We build machine-tending equipment and sell it through dealers. Wheel plants keep asking them for a floor-mounted six-axis robot arm that loads car wheels into lathes, and that other users can fit with tools of their own.

1. Payload 165 kg at the tool flange. Reach 2,650 mm from the upright axis to the wrist centre.
2. Machines stand all round it, so it must turn through a full circle. The three main axes need at least 90°/s, the next two 110°/s and the flange 180°/s.
3. The wrist must hold a load moment of 850 N m in roll and bend, and 430 N m about the flange.
4. Tool flange to ISO 9409-1-125-6-M10.
5. Supply it with tooling for 16-inch wheels: 8.5 kg, 430 mm across, 190 mm wide, 6 mm rim lip. It must swap a finished wheel for a raw one in one visit, and keep hold if the air fails.
6. Repeatability ±0.5 mm.
7. At most 1,400 kg with tooling and wheel.
8. Existing floor plates have eight M20 anchors, on the corners of two 580 x 440 mm rectangles set crosswise.
9. It runs from our six-axis cabinet through three size 16 B connectors, at 3 kW on average. Air comes at 6 bar in an 8 mm hose.
10. Coolant mist: IP54.
11. The brakes must hold the full load when power fails. If a main axis runs away loaded, something cheap may be spent, but no large part.
12. A dealer's fitter must be able to change the tool's cable and hose without opening the arm's own cabling.
13. 2,000 a year, at a works cost near €20,000 without the cabinet.
14. We are machine builders with a gear shop, but we cannot grind gear flanks or cut curved bevel teeth.

---

**What 165 kg does at full stretch**

The second axis, J2, stands 312 mm in front of the upright axis. With the lower arm leaning 75° and the wrist straight, the flange is 2,550 mm from J2, so the payload alone asks 165 x 9.81 x 2.550 = 4,130 N m. With the arm's own weight I estimate 8,900 N m. At the elbow, J3, the payload's lever is 1.512 m and it asks 2,450 N m; with forearm and wrist I estimate 4,000 N m.

The lengths follow from the reach: 312 + 1,075 x sin 75° + √(1,280² + 225²) = 2,650 mm.

**Who carries the lean**

A drive for 8,900 N m would be twice the size of the one J3 needs. A counterweight 0.6 m behind J2 that gives 5,200 N m would weigh 5,200 / (9.81 x 0.6) = 880 kg, which breaks the mass limit. So a spring balancer shares the work.

A can swings on two trunnions 587 mm behind J2, and its rod pulls on a crank pin 210 mm from the axis. Two nested springs with a joint rate of 63 N/mm are squeezed by 205 mm when the arm is upright and by 398 mm at full lean. That is 25 kN on a lever of 209 mm, or 5,200 N m. Upright, the pull passes through the axis and does nothing, which is right. J2's drive is left with 3,700 N m there, and by estimate with at most 4,300 N m over the whole range. The motor draws less current while it holds.

J1, J2 and J3 can then share one 5.5 kW motor of 30 N m. Through 193:1 at about 76% efficiency it gives 4,400 N m. J1 has 37:1 behind a 5:1 gear pair. Bought cycloidal reducers serve every axis, because their preloaded bearings also form the joint and leave little play.

**A full circle with cables in the middle**

Cables wound round the outside of J1 would need a large loop beside the base. Instead they rise through a tube of 110 mm bore on the axis to a cast hood, and twist over 810 mm of length. The J1 motor therefore stands 165 mm to one side and drives a hollow 110-tooth gear.

**Three motors at the elbow**

A wrist motor weighs 11.9 kg. Three of them at the wrist would add 3 x 11.9 x 9.81 x 1.30 = 455 N m at J3, and their power cables would have to cross the turning joints. I put them at the elbow and send the drive forward through three concentric shafts: tubes of 65 and 48 mm and a 30 mm bar. The shafts weigh about 19 kg and cost J3 some 115 N m.

J4 and J5 each have a 51:102 spur pair and a 57:1 reducer, with a mitre pair between them for J5: 12 N m x 114 x 0.7 = 958 N m, which I rate at 950. J6 is driven directly through 57:1 and gives 480 N m. Its drive turns the corner at J5 through a mitre pair, runs forward through three spur gears and turns again through a second mitre pair. The price is that moving J4 or J5 also turns the axes beyond, which the controller must correct.

The whole wrist hangs on J4's crossed-roller bearing, 303 mm behind the wrist centre. At rest the load puts 850 + 165 x 9.81 x 0.303 = 1,340 N m on it. I estimate its static capacity at 10 kN m; the margin in fast motion is still to be tested.

**Gears without ground flanks**

The elbow spurs run at 13 m/s. They are 42CrMo4 bought at 320 HB and finish-hobbed last on their ground seats, so no later quench can warp them. The mitres run at 5 m/s or less, so straight teeth will do: milled in 16MnCr5, case-hardened, and set with shims. They will be louder than curved teeth. The J6 train loses about 1.6 minutes of arc by estimate.

**Two wheels, one visit**

One gripper would need a place to put the finished wheel down. Two bought grippers on one plate, 76° apart, let J6 swap them. The wheel centres lie 490 mm from the flange axis, so two wheels are 2 x 490 x sin 38° − 430 = 173 mm apart at their rims.

Grooved rollers take the rim's lip, so the hold does not rest on friction. Each jaw is rated at 650 N, and with rollers at ±35° it takes 2 x 650 x tan 35° = 910 N across the wheel to force them open. A check valve keeps the pressure if the supply fails, but trapped air leaks away in time and the wheel would drop. The bought grippers therefore have springs that close them with 250 N a jaw, which the cylinders' 650 N still opens. The wheel weighs 83 N, and its centre of mass lies 130 mm from the lip. Without any friction, its weight asks 60 N a jaw across the jaws and 36 N more for the tilt, 42 + 25 N along them, or 34 N along the wheel's axis. No pose asks more than √(96² + 67² + 34²) = 122 N, so the springs hold twice the wheel's weight. The grippers are made for these wheels, not for 165 kg.

**When an axis runs away**

J2 and J3 have S355 posts with urethane sleeves, pressed into the lower arm, which meet cast horns just past the range. I estimate 3.5 kJ at J2. Its 50 mm post, good for 335 MPa at that thickness, yields fully at 50³/6 x 335 = 7.0 kN m, so it absorbs that in 29° of bend.

A fixed peg and lug on J1 would stop short of a full circle by their own widths. So the lug tips a 25 mm steel dog from one cheek of a pocket to the other, and J1 halts at 182° either way. Bent posts, and the dog's pin, have threads for a puller.

**Castings at 2,000 a year**

Welded boxes would cost fitting and welding hours on every arm, and dies for pieces this large would not pay. Sand castings with cores give closed, stiff boxes; they ask for draft, core openings and 3 mm of stock on machined faces.

- The base is grey iron, with a 660 mm square foot that takes the anchors in 24 mm holes.
- Turret, balancer support, lower arm and wrist are ductile iron. The lower arm is a hollow beam 186 mm thick.
- Elbow housing and forearm are A356, because iron would weigh 2.6 times as much where J3 has to lift it. They need the T6 temper, ordered with the casting.

Brackets, guard and panels are laser-cut sheet.

**Mist, grease and hoses**

O-rings close the motor seats and reducer faces, and lip seals close the shafts. Gaskets seal the cable hood and the rear panel, which carries the three connectors, the air inlet and an earth stud. The arm's harness lies in a channel of the lower arm, partly under a guard.

The balancer can must breathe, and open holes would let the mist in. One M12 breather with a membrane, at the top of the can's cover, keeps it out. The rod displaces 0.38 litres over its whole stroke and the can holds about 20 litres of air, so the pressure would change by only 2% even if none passed. Sealing compound closes the cover's joint.

The tool's cable and hose run in their own conduit from a small panel on the forearm. It is clamped on the J5 axis and makes two free loops for J4 and J6. The loops stand well out and can snag. That stays open: they need a retractor or guides to keep them close, which the model lacks.

**Building and servicing it**

The order is base, J1 reducer, turret, J2, lower arm, elbow, forearm, wrist. The balancer is closed in a press. Three screws in its cover then push the rod out until the crank pin slides in. The yoke and J6 housing are lined up on a mandrel and dowelled, and stay a pair.

**Verdicts**

1. Reach: met, 2,650 mm. Payload: missed at the full wrist moment, otherwise to be tested; with its centre at the flange, J2's estimated 4,300 N m against 4,400 is a thin margin. A load that uses the full 850 N m lies 310 mm further out and adds 165 x 9.81 x 0.31 = 500 N m, so in their worst poses it overloads J2 and J3. Both need reducers of about 240:1, a ratio to confirm with their maker, and J2's a stronger, heavier one: 30 x 240 x 0.76 = 5,470 N m covers the estimated 4,800 and 4,500 N m then asked, and 90°/s takes 3,600 rpm. J3's reducer is rated at 4,900 N m, only 9% above its share, which must be checked once the forearm and wrist are weighed.
2. Full circle: met, ±180°. Speeds: met in the gearing, at 105, 130 and 210°/s. The main motors turn at up to 3,380 of 4,000 rpm, the wrist motors at up to 2,470 of 3,000. Under full load they are to be tested: at 3,380 rpm, 5.5 kW gives only 15.5 N m steadily, and the rest is short-time torque, so the motors' heating over a loaded cycle must be worked out first.
3. Wrist moments: to be tested. Both 950 N m against 850 in roll and bend and 480 against 430 about the flange rest on an assumed efficiency of 70%, and the hand's own weight uses part of J5's margin of 100 N m. The hand's moment must be summed and the drives' torque measured; if it falls short, 130°/s against 110 and 210 against 180 leave room for higher ratios.
4. Flange: met, with six M10 on a 125 mm circle, an 80 mm register and a 10 mm dowel.
5. Wheel swap: met by layout. Hold without air: met at rest by the springs, with 250 N a jaw against 122; the hold is to be tested. In motion that leaves only about 1 g once the trapped air is gone, so the arm needs a pressure switch that stops it, which isn't in the model yet.
6. Repeatability: to be tested. The encoders sit on the motors only.
7. Mass: to be tested. 1,245 kg is budgeted, but the sum of the pieces comes nearer 1,350 kg, so the first arm must be weighed. J2's heavier reducer must fit in the 50 kg left.
8. Anchors: met, with eight holes on the corners of two 580 x 440 mm rectangles set crosswise.
9. Connectors and air: met in size, with three 16 B housings and a fitting for the 8 mm hose; inserts and pins must still be matched to the cabinet's. Average power: to be tested.
10. IP54: to be tested, above all at the balancer can, where the rod's wiper relies on grease.
11. Brakes: met. 35 x 193 = 6,750 N m at J2 and J3, about 12 x 114 = 1,370 N m at J4 and J5, and 12 x 57 = 680 N m at J6, before friction helps. Overrun stops: to be tested.
12. Tool lines: met, as both plug in at the forearm's panel and at the valve block.
13. Volume: suits the processes chosen. Cost: not costed; castings, reducers and motors must be priced against the €20,000 before release. Two motor types for six axes, sand castings, straight mitres and no output encoders serve it.
14. Gear shop: met. No gear needs ground flanks or curved teeth.

**A load too far out**

The model that follows still has reducers of 193:1 at J2 and J3. That holds up its release, because the arm misses its full load with them.

design.py (build123d, millimetres) builds the pieces and their assembly, and ends with product, the parts list, where each made piece names the folder of its shop programs. Its other words: bodies: what moves as one, the first standing still; joins: how the copies of a body hold; joints: a tree, each at 0 in the pose drawn; stops: copies that meet at the end of a range; loops: pins that close a linkage; couples: gears, screws, belts and cables; followers: pushed along until they touch; springs: their two ends; order: each copy with the way it comes from, and how far; show: about six seconds of the product at work; stands: false if it is held, hung or bolted down; mounted: what a wall, door or bench holds; pushed: stays until it is moved on; yearly: how many are made in a year; spec: the ratings, loads, sizes and flows of such a product; drives: what moves each axis; tools: tool points with their payload; harnesses: wires and cables with their ends, holds and runs, cut to length; tolerances: datums, sizes and fits that matter, by piece. Part 1 of 5:

FILE: design.py
"""Six-axis machine tending robot, 165 kg payload and 2,650 mm reach, with a double wheel gripper."""
import math
from collections import namedtuple
from functools import cache

from build123d import *


# ---------------------------------------------------------------- axes and pose
J2_X, J2_Z = -312, 670
ARM_LENGTH, ELBOW_OFFSET, FOREARM_LENGTH, FLANGE_DISTANCE = 1075, 225, 1280, 215
LEAN, DIP, ROLL, BEND, TWIST = 23, 7.5, 90, 90, 116  # lower arm from upright, forearm below level, J4, J5, J6
J2_RANGE, J3_RANGE, J5_RANGE = (-60, 75), (-70, 170), (-125, 125)  # from upright, from square to the lower arm, from straight

X, Y, Z = Vector(1, 0, 0), Vector(0, 1, 0), Vector(0, 0, 1)


def facing(normal, x=0, y=0, z=0):
    """A place whose own z points along the normal."""
    return Plane((x, y, z), x_dir=Y if abs(normal.X) > 0.9 else X, z_dir=normal).location


def polar(r, angle):
    return r * math.cos(math.radians(angle)), r * math.sin(math.radians(angle))


def ring(d, count, start=0):
    return [polar(d / 2, start + 360 * k / count) for k in range(count)]


def corners(w, h, x=0, y=0):
    return [(x + i * w / 2, y + j * h / 2) for i, j in ((-1, -1), (1, -1), (1, 1), (-1, 1))]


def clusters(outer, inner, first):
    """The output screws of a main reducer: six and two on each of its three carrier posts."""
    return [polar(d / 2, first + post + a) for post in (0, 120, 240) for d, spread in ((outer, range(-30, 31, 12)), (inner, (-9, 9))) for a in spread]


def up(z):
    return Pos(0, 0, z)


FLIP = Rot(180, 0, 0)

# ---------------------------------------------------------------- machined features
Seat = namedtuple("Seat", "at d height cored fit", defaults=(0, False))  # a round floor at "at", cleared to "height" above it
Bore = namedtuple("Bore", "at d depth cored")  # an H7 bore below "at", opened from a cored or drilled hole
Flat = namedtuple("Flat", "at length width height cored", defaults=(False,))  # a faced pad, or a frame round a cored hole
Gland = namedtuple("Gland", "at d")  # an O-ring's groove in a face
Groove = namedtuple("Groove", "at d width bore")  # a circlip groove whose lower flank lies at "at"
Holes = namedtuple("Holes", "at points d depth tapped reamed flat fine", defaults=(0, False, False, 0))  # tapped: length of thread; fine: another pitch
Spigot = namedtuple("Spigot", "at d height outside")  # a register that stands on "at"
Ramp = namedtuple("Ramp", "at d rise")  # a 30 degree lead-in for a seal, in a bore's mouth or, with a negative rise, on a spigot's end
Undercut = namedtuple("Undercut", "at d width outside")  # the back of a flange, faced with a disc cutter
BackSeat = namedtuple("BackSeat", "at d depth bore")  # a seal's seat with its lead-in, which opens away from the tool below a narrower bore
Rim = namedtuple("Rim", "at back circles", defaults=(False, False))  # the faces on "at" have their outer edges broken; back: those that look away from the tool; circles: only free round bosses
PITCH = {4: 0.7, 5: 0.8, 6: 1, 8: 1.25, 10: 1.5, 12: 1.75, 14: 1.5, 16: 2, 20: 2.5, 24: 2, 40: 1.5}
CLEARANCE = {4: 4.5, 5: 5.5, 6: 6.6, 8: 9, 10: 11, 12: 13.5, 16: 17.5, 20: 24}
HEAD = {4: (7, 3), 5: (8.5, 4), 6: (10, 5), 8: (13, 6), 10: (16, 8), 12: (18, 10), 16: (24, 14), 20: (30, 17)}  # ISO 4762 head and key
DOWEL, LONG_DOWEL, SMALL_DOWEL = (12, 35, 2.5), (12, 40, 2.5), (6, 20, 1.2)  # ISO 8734: diameter, length, lead
DOWEL_ROOM = 0.1  # in the piece that is put over them
STOCK, DRAFT, LEAD_IN, PLAY, TIGHT = 3, 2, 0.5, 0.04, 0.02
SEAL_LEAD, RAMP_SLOPE, EDGE_BREAK = 1.5, math.tan(math.radians(30)), 0.5
BORING_HEAD = 100  # wider registers are milled
ALLOY_TIGHT = 0.05  # keeps a steel ring tight in aluminium up to 70 degrees C


def register(d):
    """An h7 spigot, which slides into an H7 register of diameter d."""
    return d - 0.03


def tapped(at, points, size, length):
    return Holes(at, points, size, length + 3 * PITCH[size], length)


def through(at, points, size, depth):
    return Holes(at, points, CLEARANCE[size], depth)


# ---------------------------------------------------------------- servo motors and cycloidal reducers
Motor = namedtuple("Motor", "square pilot circle screw flange length brake cap shaft reach key plug")
MAIN_MOTOR = Motor(174, 114.3, 200, 12, 18, 205, 60, 150, 35, 60, 10, 40)
WRIST_MOTOR = Motor(130, 110, 145, 8, 12, 140, 45, 118, 24, 55, 8, 23)
PILOT_HEIGHT, CAP_HEIGHT, KEY_PROUD, HUB_GAP = 5, 50, 3, 7

# A reducer stands on its carrier's face; "rim" is the height of the case flange's two faces, "roller" the size of its crossed rollers if it has any.
Reducer = namedtuple("Reducer", "carrier length body flange rim case_screw case_holes screw holes bore roller", defaults=(0,))
J2_SPOKE, J3_SPOKE = 0, 100
J1 = Reducer(380, 125, 440, 560, (40, 80), 16, [polar(262, a) for a in range(-120, 166, 15) if a not in (-30, -15, 75, 105)], 16, ring(330, 16), 182)
J2 = Reducer(290, 130, 328, 370, (25, 55), 12, ring(349, 24), 12, clusters(250, 176, 60 - J2_SPOKE), 58)
J3 = Reducer(250, 130, 284, 325, (22, 47), 12, ring(305, 24), 12, clusters(216, 150, 60 - J3_SPOKE), 58)
# The whole wrist hangs on the one bearing of J4: 44 crossed rollers on 156 mm bear a tilting moment of about 10 kN m at rest
J4 = Reducer(156, 70, 170, 206, (16, 50), 8, ring(188, 12, 15), 10, ring(132, 12, 15), 74, roller=10)
# Twelve M10 at 38 kN hold 3,700 N m by friction on the J5 carrier, 1.5 times the peak torque
J5 = Reducer(132, 60, 152, 186, (16, 36), 8, ring(169, 12, 15), 10, [polar(54, post + 19 * (k - 1.5)) for post in (0, 120, 240) for k in range(4)], 42)
J6 = Reducer(112, 58, 126, 160, (18, 42), 8, ring(143, 8, 22.5), 8, ring(97, 12, 15), 30)
SPIGOT = 14  # length of a case's centring spigot


def motor_seat(at, motor, wall):
    return [Bore(at, motor.pilot, wall, motor.pilot - 10), tapped(at, ring(motor.circle, 4, 45), motor.screw, 1.25 * motor.screw + 5)]


# ---------------------------------------------------------------- base
FOOT, FOOT_HEIGHT, BASE_TOP, BASE_WALL = 660, 36, 165, 18
ANCHORS = corners(580, 440) + corners(440, 580)  # eight M20
BOX_END, BOX_WIDTH, BOX_SIDE, BOX_HEIGHT = 420, 330, 176, 152  # connector box
TUBE_D, TUBE_BORE, TUBE_FOOT = 120, 110, 145  # cable tube
J1_AT = up(BASE_TOP)
PANEL_SEAT, PANEL_OPENING, PANEL_GASKET, PANEL_THICK = facing(X, BOX_END, 0, BOX_HEIGHT / 2), (290, 100, 12), 1, 4
PANEL_AT = PANEL_SEAT * up(PANEL_GASKET)
PANEL_SCREWS = corners(310, 120) + corners(80, 120)
BATTERY_AT, BATTERY_SIZE, BATTERY_SCREWS = facing(Y, 372, BOX_SIDE, -STOCK) * Rot(1, 0, 0) * Pos(0, -87), (74, 110), [(0, -48), (0, 48)]  # on the drafted side wall
EYEBOLTS = corners(544, 544)  # four M20, by which the whole robot is lifted
DRAIN, SUMP_D, SUMP_DEPTH = (32, 116), 70, 6  # the J1 grease leaves by a sump under the carrier
DRAIN_AT = facing(Y, DRAIN[0], 278, 143)
# A lug on the turret tips the dog, by its urethane sleeve, from one cheek of a pocket to the other, so that J1 is halted at 182 degrees either way.
# A loaded overrun at full speed brings 4 kJ: the dog bends 26 degrees over the cheek under 100 kN, and is then replaced
DOG_AT = facing(-X, -310, 0, 76) * Rot(0, 0, 180)
DOG_THICK, DOG_HALF, DOG_LENGTH, DOG_SWING, STOP_PIN_D, STOP_PIN_SEAT = 25, 32, 208, 22, 40, (36, 70)
DOG_FINGER, DOG_PAD, DOG_ROOM, STOP_BOSS = 36, 8, DOG_THICK + 4, (STOP_PIN_SEAT[1] + 12, 70)
CHEEK_RELIEF = (135, 188)  # height above the pivot and diameter of the room that the dog bends into

# ---------------------------------------------------------------- turret and balancer support
RING_D, RING_BOTTOM, RING_TOP, DRUM_D, DECK, DECK_WALL = 596, BASE_TOP + J1.rim[1], 283, 476, 365, 28
SHOULDER_R, J2_FACE, J2_MOTOR_Y = 218, -225, -56
SHOULDER_FACE = J2_FACE + J2.rim[1]
J1_MODULE, J1_PINION, J1_WHEEL, J1_MOTOR_Z = 2.5, 22, 110, 400
J1_MOTOR_Y = J1_MODULE * (J1_PINION + J1_WHEEL) / 2
TRUNNION_X, CAN_Y, TRUNNION_GAP, SUPPORT_WALL, SUPPORT_R = 275, -285, 163, 45, 66
SUPPORT_FACE = CAN_Y - TRUNNION_GAP - SUPPORT_WALL
# The balancer's pull twists the support's foot. It is deep, and a rear wall that dips under the can ties it to the cheek, so that the needle bearings stay in line.
# Its sections: distance from the cheek; x of front, wall and rear; height of underside, top and wall above the deck
SUPPORT_FOOT = [(0, (-151, 122, 187), (-5.5, 56, 155)), (120, (-119, 124.5, 176), (-3.6, 52, 85)), (303, (-70, 128, 160), (-0.75, 45, 67))]
SUPPORT_SCREWS = [(-45, -205), (-18, -172), (10, -210), (42, -172), (75, -198), (102, -172)]
SUPPORT_DOWELS = [(-50, -168), (130, -168)]  # they back the screws' friction against the twist of the balancer's pull
SUPPORT_OUTLINE = [(-142, DECK + 11, 14), (178, DECK + 11, 14), (215, 430, -22), (TRUNNION_X, J2_Z, SUPPORT_R), (-116, 498, 40)]
SUPPORT_POCKET = [(-100, 470, 20), (90, 470, 20), (90, 545, 20)]  # lightens the cheek
# The pocket that cores out the neck leaves thick front and rear walls, which carry the arm's side load as J1 starts and stops
NECK_POCKET = [(-240, 398, 20), (-175, 398, 20), (-180, 462, 24), (-275, 436, 24)]
J2_AT = facing(Y, J2_X, J2_FACE, J2_Z)
TURRET_EYES = [Pos(J2_X + 110, -78, J2_Z + 200), Pos(TRUNNION_X, CAN_Y + TRUNNION_GAP + 20, J2_Z + SUPPORT_R)]  # M12 lifting threads

# ---------------------------------------------------------------- lower arm: z along it, x toward the balancer
HUB_R, TOP_R, CRANK, LUG_R = 205, 175, 210, 66
ARM_OUTLINE = [(0, 0, HUB_R), (CRANK, 0, LUG_R), (270, 350, -222), (440, 685, -405), (0, ARM_LENGTH, TOP_R), (460, 800, 700), (760, 300, 1000)]
ARM_OUTER, ARM_PARTING, ARM_INNER, ARM_TIP, ARM_KNEE, ARM_END, ARM_EDGE, ARM_WALL = -358, -230, -172, -280, 690, 1260, 24, 10
J3_FACE, J2_FLOOR, J3_FLOOR = -182, -260, -232
HUB_FACE = J2_FACE + 7
TROUGH_X, TROUGH_FLOOR, CLEVIS = -110, -293, 62
GUARD_Z, GUARD_SIZE, GUARD_Y = 512, (166, 256), -368
GUARD_SCREWS = corners(142, 206)
ARM_BOSSES_AT, ARM_BOSSES = facing(-Y, -123, -364, 525), corners(206, 250)  # M12, for eyebolts and the user's equipment
SPARE_CLAMPS = [facing(-Y, TROUGH_X, ARM_OUTER + 1.5 + (z - ARM_KNEE) * (ARM_TIP - ARM_OUTER) / (ARM_END - ARM_KNEE), z) for z in (750, 780, 810)]  # M6 pairs, for the user's own clamps
CORE_HOLES = [facing(Y, TROUGH_X + 10, ARM_INNER, z) for z in (450, 720)]
FEED_BAND = (172, 24)  # width and thickness of the wall beside the trough: through it the hubs feed rails, bosses and saddles as they freeze
BRIDGE_SPAN = 104
BRIDGES = [facing(-Y, TROUGH_X, -364, 292), facing(-Y, TROUGH_X, -340, 857)]

# ---------------------------------------------------------------- elbow housing and forearm: origin on J3, forearm along -x
ELBOW_R, ELBOW_FACE, J3_MOTOR_Y = 180, J3_FACE + J3.rim[1], -13
GEARBOX_FACE, GEARBOX_R, GEARBOX_BORE, GEARBOX_SEAL, GEARBOX_BACK = -240, 135, 214, 222, -175
GEARBOX_WALL = 10  # shuts the gearbox's grease bath off from the pocket in the throat
THROAT_POCKET = [(-154, 58, 10), (-104, 134, 10), (-140, 132, 10), (-174, 85, 10)]  # the wall below it is the strut that braces the gearbox sideways
MOTOR_SPREAD, J4_MOTOR_X, J5_MOTOR_X, J6_MOTOR_X = (135, 72), -153, -125, -75
FOREARM_END, FOREARM_FLANGE, FOREARM_WALL = -960, 22, 10
FOREARM_SCREWS = ring(243, 12, 30)[1:]  # none where the J4 pinion runs
# Webs tie the bosses of two of these screws to the gearbox's top and bottom walls: the screws, and a web's length and its radius at the wall
TIED_SCREWS, BOSS_WEB = (FOREARM_SCREWS[0], FOREARM_SCREWS[8]), (50, 36)
FOREARM_SKIN = [(262, 102), (300, 90), (845, 85), (860, 95), (885, 95), (912, 109)]  # distance from J3, radius
FOREARM_RIBS, FOREARM_RIB = 4, (30, 6)  # width and height: through them flange and bell feed the long wall as it freezes
FOREARM_PADS, CLIP_PAD = (-400, -560), 97  # for the tool panel and the first conduit clamp
ELBOW_EYE = Pos(-186, 0, ELBOW_OFFSET + GEARBOX_R + 10)  # M12 lifting thread
SEAL_PLATE_X, SEAL_PLATE_D, FOREARM_CORE = -908, 166, (74, 158)  # the plate shuts the J4 reducer's grease bath
SEAL_MOUTH_X, J4_GREASE_X = -924, -933  # the grease ways open in the wider register, which the plate's O-ring passes without touching
J4_AT = facing(X, FOREARM_END - J4.rim[1], 0, ELBOW_OFFSET)

# ---------------------------------------------------------------- wrist: origin at its centre, flange along +x
WRIST_BACK = -FOREARM_LENGTH - FOREARM_END + J4.rim[1]
NECK_R, BARREL_R, BARREL_RIM, BARREL_HALF, WRIST_FLANGE_R = 51, 67, 70, 50, 97
BARREL_CORE, CROSS_CORE, CHEEK_CORE = 88, 44, 72
SPUR_MODULE, CROSS_PINION, CROSS_IDLER, CROSS_X = 2, 29, 40, 110  # two small pinions and an idler run at 6.1 m/s at most
IDLER_DISTANCE = SPUR_MODULE * (CROSS_PINION + CROSS_IDLER) / 2
IDLER_ANGLE = math.degrees(math.acos(CROSS_X / 2 / IDLER_DISTANCE))
IDLER = polar(IDLER_DISTANCE, IDLER_ANGLE)
CASE_INNER, CASE_FLOOR, CASE_RIM, CASE_WALL, COVER = -56, -78, -102, 11, 12
CASE_OUTLINE = [(0, 0, 76), (CROSS_X, 0, 54), (*IDLER, 57)]
YOKE_FACE, YOKE_RIM, YOKE_TOP = BARREL_HALF + J5.rim[1], 104, 121
FLANGE_THICK = 15
J5_AT = facing(Y, 0, BARREL_HALF, 0)
J6_AT = facing(-X, FLANGE_DISTANCE - FLANGE_THICK, 0, 0)
J6_SEAT = FLANGE_DISTANCE - FLANGE_THICK - J6.rim[1]

# ---------------------------------------------------------------- balancer: origin between the trunnions, rod along -x
CAN_R, CAN_BORE, CAN_REGISTER, CAN_FRONT, CAN_BACK, CAN_HEAD = 150, 268, 271, -298, 190, 30
PIN_D, PIN_CAP, PIN_CAP_THICK, NEEDLE_D, NEEDLE_WIDTH = 45, 100, 10, 52, 18
CAN_BAND, COVER_TOP = (153, 66), 36  # radius and length of the band round the can's head
THRUST_WASHER, WIPER, ROD_BUSH = (45.3, 70, 2), (50, 60, 7), (50, 56, 40)
THRUST_SEAT = TRUNNION_GAP - THRUST_WASHER[2] - 0.3
PIN_SCREWS, CAN_SCREWS = ring(76, 4, 45), ring(285, 12, 15)
# Off the robot the spring plate rests on the cover. Three screws in the plugged jacking threads push it on until the crank pin slides in or out.
CAN_VENTS, CAN_JACKS = ring(190, 1, 90), ring(190, 3, 30)  # one breather, at the top
ROD_D, EYE_R, EYE_WIDTH, EYE_SHANK, SPRING_SEAT = 50, 46, 50, 70, 539  # the spring plate lies SPRING_SEAT behind the eye
SPRING_PLATE_THICK = 17  # with the arm upright it stands 6 mm short of the cover
# The springs are coiled hot, hardened, shot-peened, ground flat and closed in on a press. At 63 N/mm they pull 13 kN with the arm upright and 25 kN at full lean.
OUTER_SPRING, INNER_SPRING, SPRING_FREE = (260, 24, 6.5), (190, 18, 9), 635  # outside, wire, coils
SPRING_WIRE = "51CrV4 to EN 10089, peeled bar, hardened and tempered to 1500 MPa"

# ---------------------------------------------------------------- harness fittings and stops
SHEET, GASKET = 2, 0.5
BRACKET_WIDTH, BRACKET_FOOT, BRACKET_HEIGHT = 88, 62, 82
BRACKET_SCREWS = [(50, -28), (50, 28)]
BRACKETS = [facing(-Z, 200, 36, 118) * Rot(0, 0, 90),  # in the base
            Pos(37, -150, 188) * Rot(0, 0, 90), facing(X, 160, 4, -45) * Rot(0, 0, 180), facing(Y, -240, 228, 225)]
# The hood shuts the J1 cable way, and its cable entry holds the cables high above the deck, so that J1 twists them over a long length
HOOD_AT, HOOD_R, HOOD_HEIGHT, HOOD_WALL, HOOD_FLANGE, HOOD_ROOF, HOOD_HOLE = up(DECK), (72, 54), 310, 7, 9, 14, 70
HOOD_FOOT_R, HOOD_EAR, HOOD_EARS = 82, 95, (30, 150, 270)
HOOD_SCREWS, ENTRY_SCREWS = [polar(HOOD_EAR, a) for a in HOOD_EARS], ring(88, 4, 45)
HOOD_FOOT = [circle for a in HOOD_EARS for circle in ((*polar(89, a - 11.5), -6), (*polar(HOOD_EAR, a), 11), (*polar(89, a + 11.5), -6), (0, 0, HOOD_FOOT_R))]
ENTRY_AT, ENTRY_FLANGE, ENTRY_HEIGHT, TRUNK = HOOD_AT * up(GASKET + HOOD_HEIGHT), 8, 28, 37
SLEEVE, BRIDGE_WIDTH, BRIDGE_HEIGHT, BRIDGE_LENGTH = 52, 56, 32, 46
BRIDGE_SCREWS = [(-BRIDGE_SPAN / 2, 0), (BRIDGE_SPAN / 2, 0)]
SHIELD_AT, SHIELD_SIZE, SHIELD_LIP = facing(-Y, -135, SUPPORT_FACE, 455), (112, 98), (62, 110)
SHIELD_SCREWS = [(0, -27), (0, 27)]
SPARE_HOLES = [(152, -8), (152, 18), (172, 66), (218, 66), (290, 62), (290, 106)]  # for the user's equipment
SPARE_PADS, PAD_HEIGHT = [(86, 48, 195, 66), (80, 90, 302, 84)], 4
PANEL_SIZE, PANEL_SOCKETS, PANEL_AIR, PANEL_EARTH = (BOX_WIDTH, 140), [(80 * k, 0) for k in (-1, 0, 1)], (128, 0), (-128, -25)
# The gripper's cable and hose plug into this panel, so that they are changed without opening the arm's harness
TOOL_PANEL_AT, TOOL_PANEL, TOOL_PANEL_SCREWS = facing(Z, FOREARM_PADS[0] + 20, 0, ELBOW_OFFSET + CLIP_PAD) * Rot(0, 0, 180), (40, 44, 60), [(30, -20), (30, 20)]
TOOL_PORTS, BULKHEAD_HOLE = [(-13, 28), (13, 28)], 16.5
# Each stop is a steel post in a socket of the lower arm, whose urethane sleeve meets a cast horn just past the range. A loaded overrun at full speed brings
# 3.5 kJ to J2 and 1.1 kJ to J3: the post bends by less than 30 degrees under 175 or 75 kN at most, which spares the castings, and is then replaced
Stop = namedtuple("Stop", "r angle d socket bare sleeve")  # place round the axis; diameter; lengths in the arm, bare, and under the sleeve
STOPS = {"J2": Stop(260, 116, 50, 85, 40, 44), "J3": Stop(222, 228, 36, 70, 37, 22)}
BUFFER_WALL, OVERRUN, HORN_REACH = 10, 1.5, 28
POSTS = {j: at * Pos(polar(STOPS[j].r, -STOPS[j].angle)) for j, at in (("J2", facing(Y, 0, -195, 0)), ("J3", facing(Y, 0, ARM_INNER - STOCK, ARM_LENGTH)))}

# ---------------------------------------------------------------- gripper: origin on the flange, z out of it
TOOL_CIRCLE, TOOL_PILOT, TOOL_DOWEL = 125, 80, 10  # ISO 9409-1-125-6-M10
TOOL_SCREWS = ring(TOOL_CIRCLE, 6, 30)
PLATE, GRIPPER_ANGLE, GRIPPER_R, JAW_Y, JAW_TOP, JAW_GUIDE, JAW_HEAD = 20, 38, 225, 86, 78, 200, (86, 54)
JAW_OPEN, JAW_OVERTRAVEL = 22, 10  # from where the rollers meet the rim, so that the cylinders press on the wheel
JAW_PINION = 20  # pitch diameter
VALVE_X = 112
GRIPPER_SCREWS, JAW_SCREWS, VALVE_SCREWS = corners(68, 60), corners(66, 34), [(VALVE_X, -30), (VALVE_X, 30)]
JAW_DOWELS = [(-17, 0), (17, 0)]
WHEEL_R, WHEEL_D, WHEEL_WIDTH, WHEEL_BORE, RIM_LIP = 490, 430, 190, 350, 6
ROLLER_ROOT, ROLLER_FLANK, ROLLER_CHEEK, ROLLER_SPREAD = 32, 8, 10, 35  # the rim's lip lies in the rollers' V grooves
ROLLER_LENGTH = 2 * ROLLER_CHEEK + RIM_LIP
ROLLERS = [(WHEEL_R - GRIPPER_R + x, y - JAW_Y) for x, y in (polar((WHEEL_D + ROLLER_ROOT) / 2, 90 + a) for a in (ROLLER_SPREAD, -ROLLER_SPREAD))]
GRIPPERS = [Rot(0, 0, a) * Pos(GRIPPER_R, 0, PLATE) for a in (GRIPPER_ANGLE, -GRIPPER_ANGLE)]

# ---------------------------------------------------------------- gears, splines and bearings
Teeth = namedtuple("Teeth", "module count backlash")  # half the backlash of a mesh comes off each of its two pieces
BACKLASH, CROSS_BACKLASH, MITRE_BACKLASH, SPLINE_BACKLASH = 0.14, 0.08, 0.12, 0.03  # the longest train, that of J6, loses 1.6 minutes of arc at the flange
J1_DRIVER, J1_DRIVEN = (Teeth(J1_MODULE, count, BACKLASH) for count in (J1_PINION, J1_WHEEL))
ELBOW_DRIVER, ELBOW_DRIVEN = (Teeth(SPUR_MODULE, count, BACKLASH) for count in (51, 102))
CROSS_TEETH, IDLER_TEETH = (Teeth(SPUR_MODULE, count, CROSS_BACKLASH) for count in (CROSS_PINION, CROSS_IDLER))
J4_SPLINE, J5_SPLINE, J6_SPLINE, CROSS_SPLINE = (Teeth(*size, SPLINE_BACKLASH) for size in ((1.25, 47), (1.25, 34), (1, 18), (1.25, 22)))
LARGE_MITRE, SMALL_MITRE = (Teeth(3, count, MITRE_BACKLASH) for count in (24, 16))
MITRE_FACE, MITRE_ROOT, MITRE_CROWN = 9, 1.2, 0.75  # the crown is turned so far over the pitch circle, and passes its bearing's shoulder
GEAR_BEARING, J5_PINION_BEARING, J6_PINION_BEARING = (70, 100, 23), (45, 68, 12), (20, 32, 7)
CROSS_BEARING, HAND_BEARING, IDLER_BEARING = (30, 55, 19), (65, 90, 13), (20, 26, 16)
TUBE_SEAL, J4_SEAL, J5_SEAL, J6_SEAL, HAND_SEAL = (TUBE_D, 150, 12), (65, 85, 8), (48, 62, 8), (25, 35, 7), (70, 85, 7)
J5_GEAR_X, J4_GEAR_X, J4_HUB, CROSS_SEAT, CROSS_SHOULDER, CROSS_MOUTH, IDLER_SEAT = -143, -210, 56, 36, 50, 79, 77
HAND_SEAL_SEAT, REAR_SEAL_DEPTH, GEAR_BOSS = 58, 8, 48
ANVIL_WAY = 81  # lets a tube through the forearm back the bearing's inner ring while the J4 gear is pressed in
GEAR_WASHER, WASHER_RECESS, GEAR_END_ROOM = (52, 78, 2), 6, 1.5  # each elbow gear is placed by its own bearing; the washer between them is a backstop
J5_PINION_SEATS, J6_PINION_SEATS = (48, 127), (32, 171.5)  # from the wrist centre
SHIM = 0.5  # each mitre gear stands on a DIN 988 shim, picked at assembly to set its cone distance
CROSS_CLIP = CROSS_SEAT + CROSS_BEARING[2] + SHIM  # another, under the circlip, holds each cross bearing against its shoulder
J5_WAVE, J6_WAVE = (45.5, 55, 0.5, 2.6), (20.3, 28, 0.3, 1.1)  # wave springs that preload the pinions' bearings: bore, outside, sheet, fitted height
RATIOS = {"J1": 37, "J2": 193, "J3": 193, "J4": 57, "J5": 57, "J6": 57}  # of the reducers alone


def tip(teeth):
    return teeth.module * (teeth.count + 2)


def neck(teeth):
    """The relief into which the hob runs out."""
    return math.floor(teeth.module * (teeth.count - 2.5) - 0.2)


def minor(teeth):
    """The bore that a spline is broached into."""
    return teeth.module * (teeth.count - 1.2)


# ---------------------------------------------------------------- turned pieces: steps (diameter, end) along z from "start"
Turned = namedtuple("Turned", "outside inside start land", defaults=((), 0, 0))  # land: the diameter on to which a lip seal is led by a ramp
CABLE_TUBE = Turned([(TUBE_D + 0.09, 20), (TUBE_D, DECK - TUBE_FOOT - 1)], [(TUBE_BORE, DECK - TUBE_FOOT - 1)], land=TUBE_D)
CENTRE_GEAR = Turned([(tip(J1_DRIVEN), 24)], [(136, 24)])
CENTRE_GEAR_Z, CENTRE_GEAR_SCREWS = J1.length + 6, ring(158, 6)
J1_PINION_BLANK = Turned([(56, 58), (neck(J1_DRIVER), 73), (tip(J1_DRIVER), 99)], [(35, 48), (43, 53), (9, 73), (13.5, 99)])
WRIST_PINION = Turned([(42, 49), (tip(ELBOW_DRIVER), 69)], [(24, 44), (32, 48), (9, 58), (13.5, 69)])
J5_HUB = J5_GEAR_X - J4_GEAR_X + WASHER_RECESS - GEAR_WASHER[2] - GEAR_END_ROOM
J5_GEAR = Turned([(GEAR_BEARING[0] + TIGHT, GEAR_BEARING[2]), (78, 39), (tip(ELBOW_DRIVEN), 57), (72, J5_HUB)], [(minor(J5_SPLINE), J5_HUB)])
J4_GEAR = Turned([(tip(ELBOW_DRIVEN), 18), (78, J4_HUB - GEAR_BEARING[2]), (GEAR_BEARING[0] + TIGHT, J4_HUB)], [(GEAR_WASHER[1] + 0.5, WASHER_RECESS), (minor(J4_SPLINE), J4_HUB)])
SEAL_PLATE = Turned([(SEAL_PLATE_D + 0.08, 4.5), (SEAL_PLATE_D - 5, 8), (SEAL_PLATE_D + 0.08, 12)], [(72, 3), (J4_SEAL[1], 12)])
SPLINE_LENGTH, SPLINE_END, LAND_STOCK = 20, 35, 0.08


def splined_shaft(spline, d, bores, land):
    """A drawn tube, with a ground land for a lip seal behind each spline; the splines pass the lips without touching."""
    relief, length, ground = neck(spline), bores[-1][1], d - LAND_STOCK
    return Turned([(tip(spline), SPLINE_LENGTH), (relief, SPLINE_END), (ground, SPLINE_END + land), (d, length - SPLINE_END - land), (ground, length - SPLINE_END),
                   (relief, length - SPLINE_LENGTH), (tip(spline), length)], bores, land=ground)


J4_SHAFT_X, J5_SHAFT_X, J6_SHAFT_X = -232.5, -180, -132
J6_SEAL_Z = 834  # in the J5 shaft
J4_SHAFT, J5_SHAFT = splined_shaft(J4_SPLINE, J4_SEAL[0], [(51, 741)], 35), splined_shaft(J5_SPLINE, J5_SEAL[0], [(33, J6_SEAL_Z), (J6_SEAL[1], 918)], 85)
J6_SHAFT = Turned([(24 - PLAY, 38), (30, 877), (J6_SEAL[0], 931 - SPLINE_END), (neck(J6_SPLINE), 931 - SPLINE_LENGTH), (tip(J6_SPLINE), 931)], land=J6_SEAL[0])  # runs at 2,000 rpm, whirls above 4,000
J6_KEY, J6_KEY_Z = (25, 8, 7), 19  # DIN 6885 A
J5_SLEEVE, J6_SLEEVE = Turned([(55, 68)], [(minor(J5_SPLINE), 68)]), Turned([(28, 66)], [(minor(J6_SPLINE), 66)])
COUPLING = Turned([(40, 87.5)], [(24, 87.5)])
CARTRIDGE_D, CARTRIDGE_FLANGE = 80, (100, 8)
CARTRIDGE = Turned([(78, -WRIST_BACK - 70), (CARTRIDGE_D + 0.03, -WRIST_BACK - CARTRIDGE_FLANGE[1]), (CARTRIDGE_FLANGE[0] - 1, -WRIST_BACK - 0.2)], [(68 - TIGHT, 60), (62, J5_PINION_SEATS[1]), (68 - TIGHT, 141), (70, -WRIST_BACK - 0.2)], 48)
# The mitre gears' heads stand before these stems; z is measured from the apex of the pitch cone.
# The pinions' rear bearings slide on their journals, under the wave springs.
J5_BEVEL_PINION = Turned([(52, J5_PINION_SEATS[0] - SHIM), (45 + TIGHT / 2, 60), (44, 125), (45 - TIGHT / 2, 142), (42.5, 143.85), (45 - PLAY, 148), (neck(J5_SPLINE), 160), (tip(J5_SPLINE), 180)],
                         [(32 - TIGHT, 39), (29, J6_PINION_SEATS[1]), (32 - TIGHT, 180)], 42)
J5_BEVEL_WHEEL = Turned([(36, 60 - SHIM)], [(20, 60 - SHIM)], 42)
J6_BEVEL_PINION = Turned([(24, J6_PINION_SEATS[0] - SHIM), (20 + TIGHT / 2, 39), (19, 170), (20 - TIGHT / 2, 180), (19, 181.3), (20 - PLAY, 185), (neck(J6_SPLINE), 197), (tip(J6_SPLINE), 215)], (), 29)
CROSS_BEVEL = Turned([(37, CROSS_SEAT - SHIM), (30 + TIGHT / 2, 55), (neck(CROSS_SPLINE), 68), (tip(CROSS_SPLINE), 95), (28.6, 96.6), (tip(CROSS_SPLINE), 100)], (), 29)
J6_BEVEL_WHEEL = Turned([(26, 42 - SHIM)], [(14, 42 - SHIM)], 29)
J5_KEYWAY, J6_KEYWAY = (20, 6, 30, 60, 2.8), (14, 5, 18, 42, 2.3)  # DIN 6885: shaft, width, from, to, depth
J5_WHEEL_KEY, J6_WHEEL_KEY = (22, 6, 6), (18, 5, 5)
CROSS_PINION_BLANK = Turned([(38, 81), (tip(CROSS_TEETH), 95 - SHIM)], [(minor(CROSS_SPLINE), 95 - SHIM)], 55)  # a second shim fills up to the circlip
IDLER_BLANK = Turned([(38, 81), (tip(IDLER_TEETH), 95)], [(IDLER_BEARING[1] - TIGHT, 95)], IDLER_SEAT + 0.2)
IDLER_PIN = Turned([(16.04, IDLER_SEAT), (IDLER_BEARING[0] - TIGHT, 95.3), (30, 101.5)], (), IDLER_SEAT - 13)
STOP_PIN = Turned([(STOP_PIN_SEAT[0] + 0.05, 0), (STOP_PIN_D, DOG_THICK + 1), (46, DOG_THICK + 7)], (), 1 - STOP_PIN_SEAT[1])
STOP_POSTS = {j: Turned([(stop.d + 2 * TIGHT, stop.bare + stop.sleeve)], (), -stop.socket) for j, stop in STOPS.items()}
GRIP_ROLLER = Turned([(ROLLER_ROOT + 2 * ROLLER_FLANK, ROLLER_CHEEK), (ROLLER_ROOT, ROLLER_CHEEK + RIM_LIP), (ROLLER_ROOT + 2 * ROLLER_FLANK, ROLLER_LENGTH)], [(CLEARANCE[10], ROLLER_LENGTH)])
TOOL_FLANGE = Turned([(J6.flange, 0)], [(J6.carrier, -FLANGE_THICK), (0, -8), (TOOL_PILOT, 0)], -FLANGE_THICK - 4)
CENTRING_RING = Turned([(TOOL_PILOT - PLAY, 0), (60 - PLAY, 15)], [(50, 15)], -7.8)
BALANCER_ROD = Turned([(24, EYE_SHANK - 5), (21, EYE_SHANK), (ROD_D - PLAY, SPRING_SEAT - 14), (37, SPRING_SEAT - 9), (40, SPRING_SEAT + 35)], [(0, SPRING_SEAT - 215), (22, SPRING_SEAT + 15), (23, SPRING_SEAT + 35)], EYE_SHANK - 30)
SPRING_PLATE = Turned([(142, 0), (262, SPRING_PLATE_THICK)], [(40, SPRING_PLATE_THICK)], -14)
GUIDE_BAR = Turned([(20 - PLAY, 18), (16.04, COVER_TOP + 4)], (), -230)
TRUNNION_PIN, CRANK_PIN = (Turned([(PIN_D - 0.02, -3), (PIN_D - 1, 0), (PIN_CAP, PIN_CAP_THICK, 3)], (), -length) for length in (SUPPORT_WALL + 21, 136))
CRANK_FACE = ARM_OUTER - 2

# ---------------------------------------------------------------- where the links stand
ARM = Pos(J2_X, 0, J2_Z) * Rot(0, -LEAN, 0)
ELBOW = ARM * up(ARM_LENGTH) * Rot(0, LEAN - DIP, 0)
WRIST = ELBOW * Pos(-FOREARM_LENGTH, 0, ELBOW_OFFSET) * Rot(0, 180, 0) * Rot(ROLL, 0, 0)
HAND = WRIST * Rot(0, BEND, 0)
TOOL = HAND * facing(X, FLANGE_DISTANCE) * Rot(0, 0, TWIST)
PIN = (ARM * Pos(CRANK, CAN_Y, 0)).position
CAN = Pos(TRUNNION_X, CAN_Y, J2_Z) * Rot(0, math.degrees(math.atan2(PIN.Z - J2_Z, TRUNNION_X - PIN.X)), 0)
EYE_DISTANCE = (PIN - CAN.position).length
EYE = CAN * facing(X, -EYE_DISTANCE)
SPRING_LENGTH = round(SPRING_SEAT - EYE_DISTANCE - CAN_FRONT - CAN_HEAD + TIGHT, 2)


def on_forearm(x, normal=X):
    return facing(normal, x, 0, ELBOW_OFFSET)


MOTOR_AT = {"J1": Pos(0, J1_MOTOR_Y, J1_MOTOR_Z), "J2": facing(Y, J2_X, J2_MOTOR_Y, J2_Z) * Rot(0, 0, 90), "J3": facing(Y, 0, J3_MOTOR_Y, 0),
            "J4": on_forearm(J4_MOTOR_X) * Pos(*MOTOR_SPREAD), "J5": on_forearm(J5_MOTOR_X) * Pos(MOTOR_SPREAD[0], -MOTOR_SPREAD[1]),
            "J6": on_forearm(J6_MOTOR_X) * Rot(0, 0, 90)}
INNER_PIN_AT = facing(Y, TRUNNION_X, CAN_Y + TRUNNION_GAP + SUPPORT_WALL, J2_Z)
OUTER_PIN_AT, CRANK_PIN_AT = facing(-Y, TRUNNION_X, SUPPORT_FACE, J2_Z), facing(-Y, CRANK, CRANK_FACE, 0)
HUB_AT = {"J2": facing(Y, 0, J2_FACE, 0), "J3": facing(Y, 0, J3_FACE, ARM_LENGTH)}
YOKE_X = 124
# Yoke and J6 housing are bolted together on a mandrel through both J5 bearing seats; the dowel holes are then reamed through both, and they stay a pair
YOKE_SCREWS, YOKE_DOWELS = corners(28, 112, YOKE_X), [(YOKE_X, -28), (YOKE_X, 28)]  # the friction of four M16 holds 3,800 N m
COVER_SCREWS = [(x + u, y + v) for (x, y, r), angles in zip(CASE_OUTLINE, ((135, 205, 280), (-75, 50), (95,))) for u, v in (polar(r - CASE_WALL / 2, a) for a in angles)]
IDLER_AT = facing(-Y) * Pos(IDLER)
JOURNAL_AT = facing(-Y) * up(CROSS_MOUTH - HAND_BEARING[2])  # the J5 support bearing is pressed against this shoulder, and its outer ring floats
GEAR_SEATS = [on_forearm(J4_GEAR_X - J4_HUB), on_forearm(J5_GEAR_X, -X)]
REAR_SEAL_SEAT = GEAR_SEATS[0] * up(-REAR_SEAL_DEPTH)
SEAL_BORE = REAR_SEAL_SEAT.position.X - GEARBOX_FACE + GEAR_BOSS  # from that shoulder to the end of the boss
PAD_AT = [facing(Z, x, 0, ELBOW_OFFSET + CLIP_PAD) for x in FOREARM_PADS]
CLIP_SCREWS, PLATE_CLIP = [(-9, 23), (9, 23)], Pos(-62, -8)
# Each of the six grease baths has a nipple at one end and a plug at the other: place and depth of each way
NIPPLES = {"turret": [(Pos(150, 90, DECK - 6), 26), (facing(Y, J2_X + 20, J2_MOTOR_Y, J2_Z + 112), 36)],
           "elbow": [(facing(Y, -30, J3_MOTOR_Y, -106), 36), (facing(Z, -203, 135, ELBOW_OFFSET + 156), 18)], "yoke": [(facing(Y, 0, YOKE_TOP - 1, 0), 14)],
           "forearm": [(on_forearm(J4_GREASE_X, Z) * up(107), 28)]}
PLUGS = {"base": [(DRAIN_AT, DRAIN_AT.position.Y - DRAIN[1])], "arm": [(facing(-Y, 0, J2_FLOOR - 62, 0), 24), (facing(-Y, 0, J3_FLOOR - 28, ARM_LENGTH), 35)],
         "elbow": [(facing(Y, -203, 220, ELBOW_OFFSET - 66), 20)], "hand": [(facing(Y, YOKE_X, YOKE_FACE - 1), 58)], "forearm": [(on_forearm(J4_GREASE_X, -Z) * up(107), 28)]}


# ================================================================ what is machined on each casting
def counterbored(at, points, size, depth, height, d=None, from_below=True):
    """Screw holes under spot faces."""
    holes = through(at * up(1 - depth) * FLIP, mirrored(points), size, depth) if from_below else through(at, points, size, depth)
    return [Holes(at * up(height), points, d or HEAD[size][0] + 2, height, flat=True), holes]


def grease_ways(link):
    ways = [(*port, size, length) for ports, size, length in ((NIPPLES, 6, 10), (PLUGS, 14, 13)) for port in ports.get(link, ())]
    return [f for at, depth, size, length in ways for f in (Holes(at * up(5), [(0, 0)], 18, 5, flat=True), Holes(at, [(0, 0)], size, depth, length))]


def case_seat(at, reducer, face, diameters=2, depth=SPIGOT + 3):
    """The face, register and tapped holes that take a reducer's case; aluminium takes more diameters of thread."""
    cored = reducer.body - 10
    return [Seat(at, face, 7, cored), Seat(at * up(-depth), reducer.body, depth, cored, True), tapped(at, reducer.case_holes, reducer.case_screw, diameters * reducer.case_screw + 2)]


def pin_seat(at, depth):
    return [Seat(at, 120, 5), Bore(at, PIN_D, depth, 0), tapped(at, PIN_SCREWS, 6, 14)]


def bracket_seat(at):
    return [Flat(at * Pos(BRACKET_FOOT / 2 + 2, 0), BRACKET_FOOT + 10, BRACKET_WIDTH + 10, 4), tapped(at, BRACKET_SCREWS, 6, 12)]


def cross_bearing_seat(x, mouth):
    at, d = facing(-Y, x), CROSS_BEARING[1]
    return [Bore(at * up(mouth), CROSS_SHOULDER, mouth - 31, CROSS_CORE), Seat(at * up(CROSS_SEAT), d, mouth - CROSS_SEAT, CROSS_SHOULDER, True), Groove(at * up(CROSS_CLIP - 0.15), d + 3, 2.15, d)]


def gear_bearing_seat(at, cored):
    _, d, width = GEAR_BEARING
    return [Seat(at, d - ALLOY_TIGHT, width + 9, cored, True), Groove(at * up(width), d + 3.5, 3.15, d)]


def turned_over(circles):
    """An outline as seen from its other side."""
    return [(x, -y, r) for x, y, r in circles[::-1]]


def mirrored(points):
    """A hole pattern as seen from its other side."""
    return [(x, -y) for x, y in points]


BATTERY_HOLES = [tapped(BATTERY_AT, BATTERY_SCREWS, 5, 10), Holes(BATTERY_AT, [(0, 0)], 20, 32)]
BASE_CUTS = [Flat(facing(-Z, 45), FOOT + 120, FOOT + 20, 4), *bracket_seat(BRACKETS[0]),
             Seat(J1_AT * up(6), J1.carrier + 44, 4, 100), Seat(J1_AT, J1.carrier, 6, 100, True), tapped(J1_AT, J1.holes, 16, 26),
             Seat(up(TUBE_FOOT), TUBE_D, BASE_TOP - TUBE_FOOT, TUBE_BORE - 2, True),
             *counterbored(up(FOOT_HEIGHT), ANCHORS, 20, FOOT_HEIGHT + 1, 3, 42),
             Flat(PANEL_SEAT, BOX_WIDTH + 30, BOX_HEIGHT + 10, 6), tapped(PANEL_SEAT, PANEL_SCREWS, 6, 13),
             Flat(facing(-Z, 0, FOOT / 2 - 25, 2), 24, 90, 2),  # lets condensed water out under the foot
             Holes(up(FOOT_HEIGHT + 3), EYEBOLTS, 42, 3, flat=True), tapped(up(FOOT_HEIGHT), EYEBOLTS, 20, FOOT_HEIGHT + 5),
             Seat(DOG_AT, 2 * DOG_HALF + 10, DOG_ROOM), Seat(DOG_AT * Pos(0, CHEEK_RELIEF[0]), CHEEK_RELIEF[1], DOG_ROOM, 86), Bore(DOG_AT, *STOP_PIN_SEAT, 0),
             *[Flat(DOG_AT * Rot(0, 0, side * DOG_SWING) * Pos(0, 50), 2 * DOG_HALF, 100, DOG_ROOM) for side in (1, -1)],
             Seat(J1_AT * Pos(DRAIN) * Pos(0, -20, -SUMP_DEPTH), SUMP_D, SUMP_DEPTH), Holes(J1_AT, [DRAIN], 18, BASE_TOP - DRAIN_AT.position.Z + 8, flat=True), Holes(DRAIN_AT * up(2), [(0, 0)], 14, PLUGS["base"][0][1] + 2, 15),
             Rim(facing(-Z)), Rim(PANEL_SEAT)]
TURRET_CUTS = [*case_seat(facing(-Z, z=RING_BOTTOM), J1, RING_D + 6)[:2],
               *counterbored(up(RING_TOP), J1.case_holes, 16, RING_TOP - RING_BOTTOM + 1, 3),
               Flat(Pos(43, -192, DECK), 228, 94, 4), tapped(up(DECK), SUPPORT_SCREWS, 16, 25), Holes(up(DECK), SUPPORT_DOWELS, DOWEL[0], 22, reamed=True),
               Seat(HOOD_AT, 2 * HOOD_FOOT_R + 6, 4, TUBE_D), Holes(HOOD_AT * up(4), HOOD_SCREWS, 40, 4, flat=True), tapped(HOOD_AT, HOOD_SCREWS, 8, 17),
               Seat(up(DECK - 14), 150, 14 + STOCK, TUBE_D, True), Flat(MOTOR_AT["J1"], 190, 180, 4), *motor_seat(MOTOR_AT["J1"], MAIN_MOTOR, 12),
               *case_seat(facing(-Y, J2_X, SHOULDER_FACE, J2_Z), J2, 2 * SHOULDER_R + 6), Seat(MOTOR_AT["J2"], 256, 4, 100), *motor_seat(MOTOR_AT["J2"], MAIN_MOTOR, 12),
               *pin_seat(INNER_PIN_AT, SUPPORT_WALL + 4), Seat(facing(-Y, TRUNNION_X, CAN_Y + TRUNNION_GAP, J2_Z), 120, 4), *grease_ways("turret"),
               *[tapped(at, [(0, 0)], 12, 25) for at in TURRET_EYES],
               *map(Rim, (facing(-Z, z=RING_BOTTOM), MOTOR_AT["J1"], facing(-Y, J2_X, SHOULDER_FACE, J2_Z), INNER_PIN_AT, facing(-Y, TRUNNION_X, CAN_Y + TRUNNION_GAP, J2_Z)))]
HOOD_CUTS = [Seat(FLIP, 2 * HOOD_EAR + 28, 4, TUBE_D), through(FLIP, mirrored(HOOD_SCREWS), 8, HOOD_FLANGE + 1),
             Seat(up(HOOD_HEIGHT), 2 * HOOD_R[1] + 6, 4, HOOD_HOLE), tapped(up(HOOD_HEIGHT), ENTRY_SCREWS, 5, 9), Rim(up(HOOD_HEIGHT))]
SUPPORT_CUTS = [Flat(facing(-Z, 14, -320, DECK), 380, 360, 9), *counterbored(up(DECK + 28), SUPPORT_SCREWS, 16, 29, 22),
                Holes(facing(-Z, z=DECK), mirrored(SUPPORT_DOWELS), DOWEL[0] + DOWEL_ROOM, 14, reamed=True),
                *pin_seat(OUTER_PIN_AT, SUPPORT_WALL + 4), Seat(facing(Y, TRUNNION_X, CAN_Y - TRUNNION_GAP, J2_Z), 120, 4),
                tapped(SHIELD_AT, SHIELD_SCREWS, 6, 12), tapped(SHIELD_AT * up(PAD_HEIGHT), SPARE_HOLES, 8, 14)]

ARM_CUTS = [Seat(facing(Y, 0, HUB_FACE, 0), 400, 5, 270), Seat(HUB_AT["J2"], J2.carrier, 7, 70, True),
            Seat(facing(Y, 0, ARM_INNER - STOCK, ARM_LENGTH), 340, 4, 230), Seat(HUB_AT["J3"], J3.carrier, 7, 70, True),
            *[f for j, stop in STOPS.items() for f in (Seat(POSTS[j], 2 * stop.d - 6, 4), Bore(POSTS[j], stop.d, stop.socket, 0))], Seat(facing(Y, CRANK, HUB_FACE - 37), PIN_D - 0.4, 41),
            Holes(ARM_BOSSES_AT * up(4), ARM_BOSSES, 40, 4, flat=True), tapped(ARM_BOSSES_AT, ARM_BOSSES, 12, 24),
            *counterbored(facing(-Y, 0, J2_FLOOR, 0), mirrored(J2.holes), 12, J2_FACE - J2_FLOOR + 1, 3, from_below=False),
            *counterbored(facing(-Y, 0, J3_FLOOR, ARM_LENGTH), mirrored(J3.holes), 12, J3_FACE - J3_FLOOR + 1, 3, from_below=False),
            *pin_seat(CRANK_PIN_AT, HUB_FACE - CRANK_FACE + 1),
            Flat(facing(-Y, TROUGH_X, GUARD_Y, GUARD_Z), 180, 270, 4), tapped(facing(-Y, TROUGH_X, GUARD_Y, GUARD_Z), GUARD_SCREWS, 6, 12),
            *[f for at in BRIDGES for f in (Holes(at * up(6), BRIDGE_SCREWS, 36, 6, flat=True), tapped(at, BRIDGE_SCREWS, 6, 12))],
            *[f for at in SPARE_CLAMPS for f in (Holes(at * up(5), BRIDGE_SCREWS, 14, 5, flat=True), tapped(at, BRIDGE_SCREWS, 6, 12))], *grease_ways("arm"),
            Rim(ARM_BOSSES_AT, circles=True), *map(Rim, (BRIDGES[1], facing(-Y, TROUGH_X, GUARD_Y, GUARD_Z), CRANK_PIN_AT, POSTS["J2"]))]
ELBOW_CUTS = [*case_seat(facing(-Y, 0, ELBOW_FACE, 0), J3, 2 * ELBOW_R + 4, 2.75), Seat(MOTOR_AT["J3"], 222, 4, 100), *motor_seat(MOTOR_AT["J3"], MAIN_MOTOR, 12),
              Seat(on_forearm(GEARBOX_FACE, -X), 2 * GEARBOX_R + 4, 4, 200), Bore(on_forearm(GEARBOX_FACE, -X), GEARBOX_BORE, 11, GEARBOX_BORE - 2 * STOCK),
              Holes(on_forearm(GEARBOX_FACE, -X), mirrored(FOREARM_SCREWS), 12, 31, 28.2), Gland(on_forearm(GEARBOX_FACE, -X), GEARBOX_SEAL),
              *gear_bearing_seat(GEAR_SEATS[1], 92), tapped(ELBOW_EYE, [(0, 0)], 12, 22),
              *[f for j in ("J4", "J5", "J6") for f in (Flat(MOTOR_AT[j], 134, 134, 4, True), *motor_seat(MOTOR_AT[j], WRIST_MOTOR, min(52, MOTOR_AT[j].position.X - GEARBOX_BACK + 1)))],
              *[f for at in BRACKETS[1:] for f in bracket_seat(at)], *grease_ways("elbow"), Rim(facing(-Y, 0, ELBOW_FACE, 0))]
FOREARM_BORES = [*gear_bearing_seat(GEAR_SEATS[0], FOREARM_CORE[0]), Seat(GEAR_SEATS[0] * up(-3), 92, 3, FOREARM_CORE[0]), Seat(REAR_SEAL_SEAT * up(-SEAL_BORE - 1), ANVIL_WAY, SEAL_BORE + REAR_SEAL_DEPTH - 2, FOREARM_CORE[0]),
                 BackSeat(REAR_SEAL_SEAT, J4_SEAL[1], SEAL_BORE, ANVIL_WAY)]
FOREARM_CUTS = [Seat(on_forearm(GEARBOX_FACE + 6), 2 * GEARBOX_R + 4, 7, 70), Spigot(on_forearm(GEARBOX_FACE), register(GEARBOX_BORE), 6, 2 * GEARBOX_R + 4),
                Undercut(on_forearm(GEARBOX_FACE - FOREARM_FLANGE - 5), 216, 5, 2 * GEARBOX_R + 4), through(on_forearm(GEARBOX_FACE), FOREARM_SCREWS, 12, FOREARM_FLANGE + 1),
                *case_seat(on_forearm(FOREARM_END, -X), J4, 224, 2.75, SEAL_MOUTH_X - FOREARM_END),
                Seat(on_forearm(SEAL_PLATE_X, -X), SEAL_PLATE_D, SEAL_PLATE_X - SEAL_MOUTH_X, FOREARM_CORE[1], True), Ramp(on_forearm(SEAL_MOUTH_X, -X), SEAL_PLATE_D, SEAL_LEAD),
                *[Flat(at, 50, 70, 4) for at in PAD_AT], tapped(TOOL_PANEL_AT, TOOL_PANEL_SCREWS, 6, 12), tapped(PAD_AT[1], CLIP_SCREWS, 6, 12), *grease_ways("forearm"),
                Rim(on_forearm(GEARBOX_FACE)), Rim(on_forearm(GEARBOX_FACE - FOREARM_FLANGE), back=True), Rim(on_forearm(FOREARM_END, -X)), Rim(PAD_AT[0])]
WRIST_CUTS = [Seat(facing(-X, WRIST_BACK - 5), 2 * WRIST_FLANGE_R + 4, 6, 70), Seat(facing(-X, WRIST_BACK), J4.carrier, 5, 70, True),
              Seat(facing(-X, WRIST_BACK + CARTRIDGE_FLANGE[1]), *CARTRIDGE_FLANGE, 70), Bore(facing(-X, WRIST_BACK + CARTRIDGE_FLANGE[1]), CARTRIDGE_D, 68, 74),
              Undercut(facing(-X, WRIST_BACK + 25), 114, 5, 2 * WRIST_FLANGE_R + 4), through(facing(-X, WRIST_BACK), J4.holes, 10, 21),
              Seat(J5_AT * up(4), 2 * BARREL_RIM + 4, 6, BARREL_CORE), Seat(J5_AT, J5.carrier, 4, BARREL_CORE, True), tapped(J5_AT, J5.holes, J5.screw, 25),
              Seat(facing(-Y, 0, -CROSS_MOUTH), 90, 5, CROSS_CORE - 2), Spigot(JOURNAL_AT, HAND_BEARING[0] + TIGHT / 2, HAND_BEARING[2], 90),
              Spigot(facing(-Y, 0, -BARREL_HALF - 3), HAND_SEAL[0], CROSS_MOUTH - HAND_BEARING[2] - BARREL_HALF - 3, 90), Ramp(JOURNAL_AT, HAND_SEAL[0], -1), *cross_bearing_seat(0, CROSS_MOUTH)]
HAND_CUTS = [Flat(facing(-Y, 44, CASE_RIM, 11), 250, 184, 4), tapped(facing(-Y, 0, CASE_RIM), COVER_SCREWS, 5, 12),
             Seat(IDLER_AT * up(IDLER_SEAT), 40, 4), Holes(IDLER_AT * up(IDLER_SEAT), [(0, 0)], 16, 14, reamed=True),
             Bore(facing(-Y, 0, CASE_FLOOR), HAND_BEARING[1], -CASE_FLOOR - HAND_SEAL_SEAT - HAND_SEAL[2], CHEEK_CORE), Seat(facing(-Y) * up(HAND_SEAL_SEAT), *HAND_SEAL[1:], CHEEK_CORE, True),
             Seat(facing(-Y, 0, CASE_INNER + 1), CHEEK_CORE + 2 * STOCK, 3, CHEEK_CORE), *cross_bearing_seat(CROSS_X, -CASE_FLOOR),
             *case_seat(facing(X, J6_SEAT), J6, J6.flange + 6), Seat(facing(X, J6_SEAT - SPIGOT - 3), J6.body - 8, 3, 56),
             Flat(facing(Y, YOKE_X, YOKE_FACE), 62, 150, 4), Holes(facing(Y, 0, YOKE_FACE), YOKE_SCREWS, 16, 34, 30),
             Holes(facing(Y, 0, YOKE_FACE), YOKE_DOWELS, DOWEL[0], 24, reamed=True), *grease_ways("hand"), Rim(facing(-Y, 0, CASE_RIM)), Rim(facing(X, J6_SEAT))]
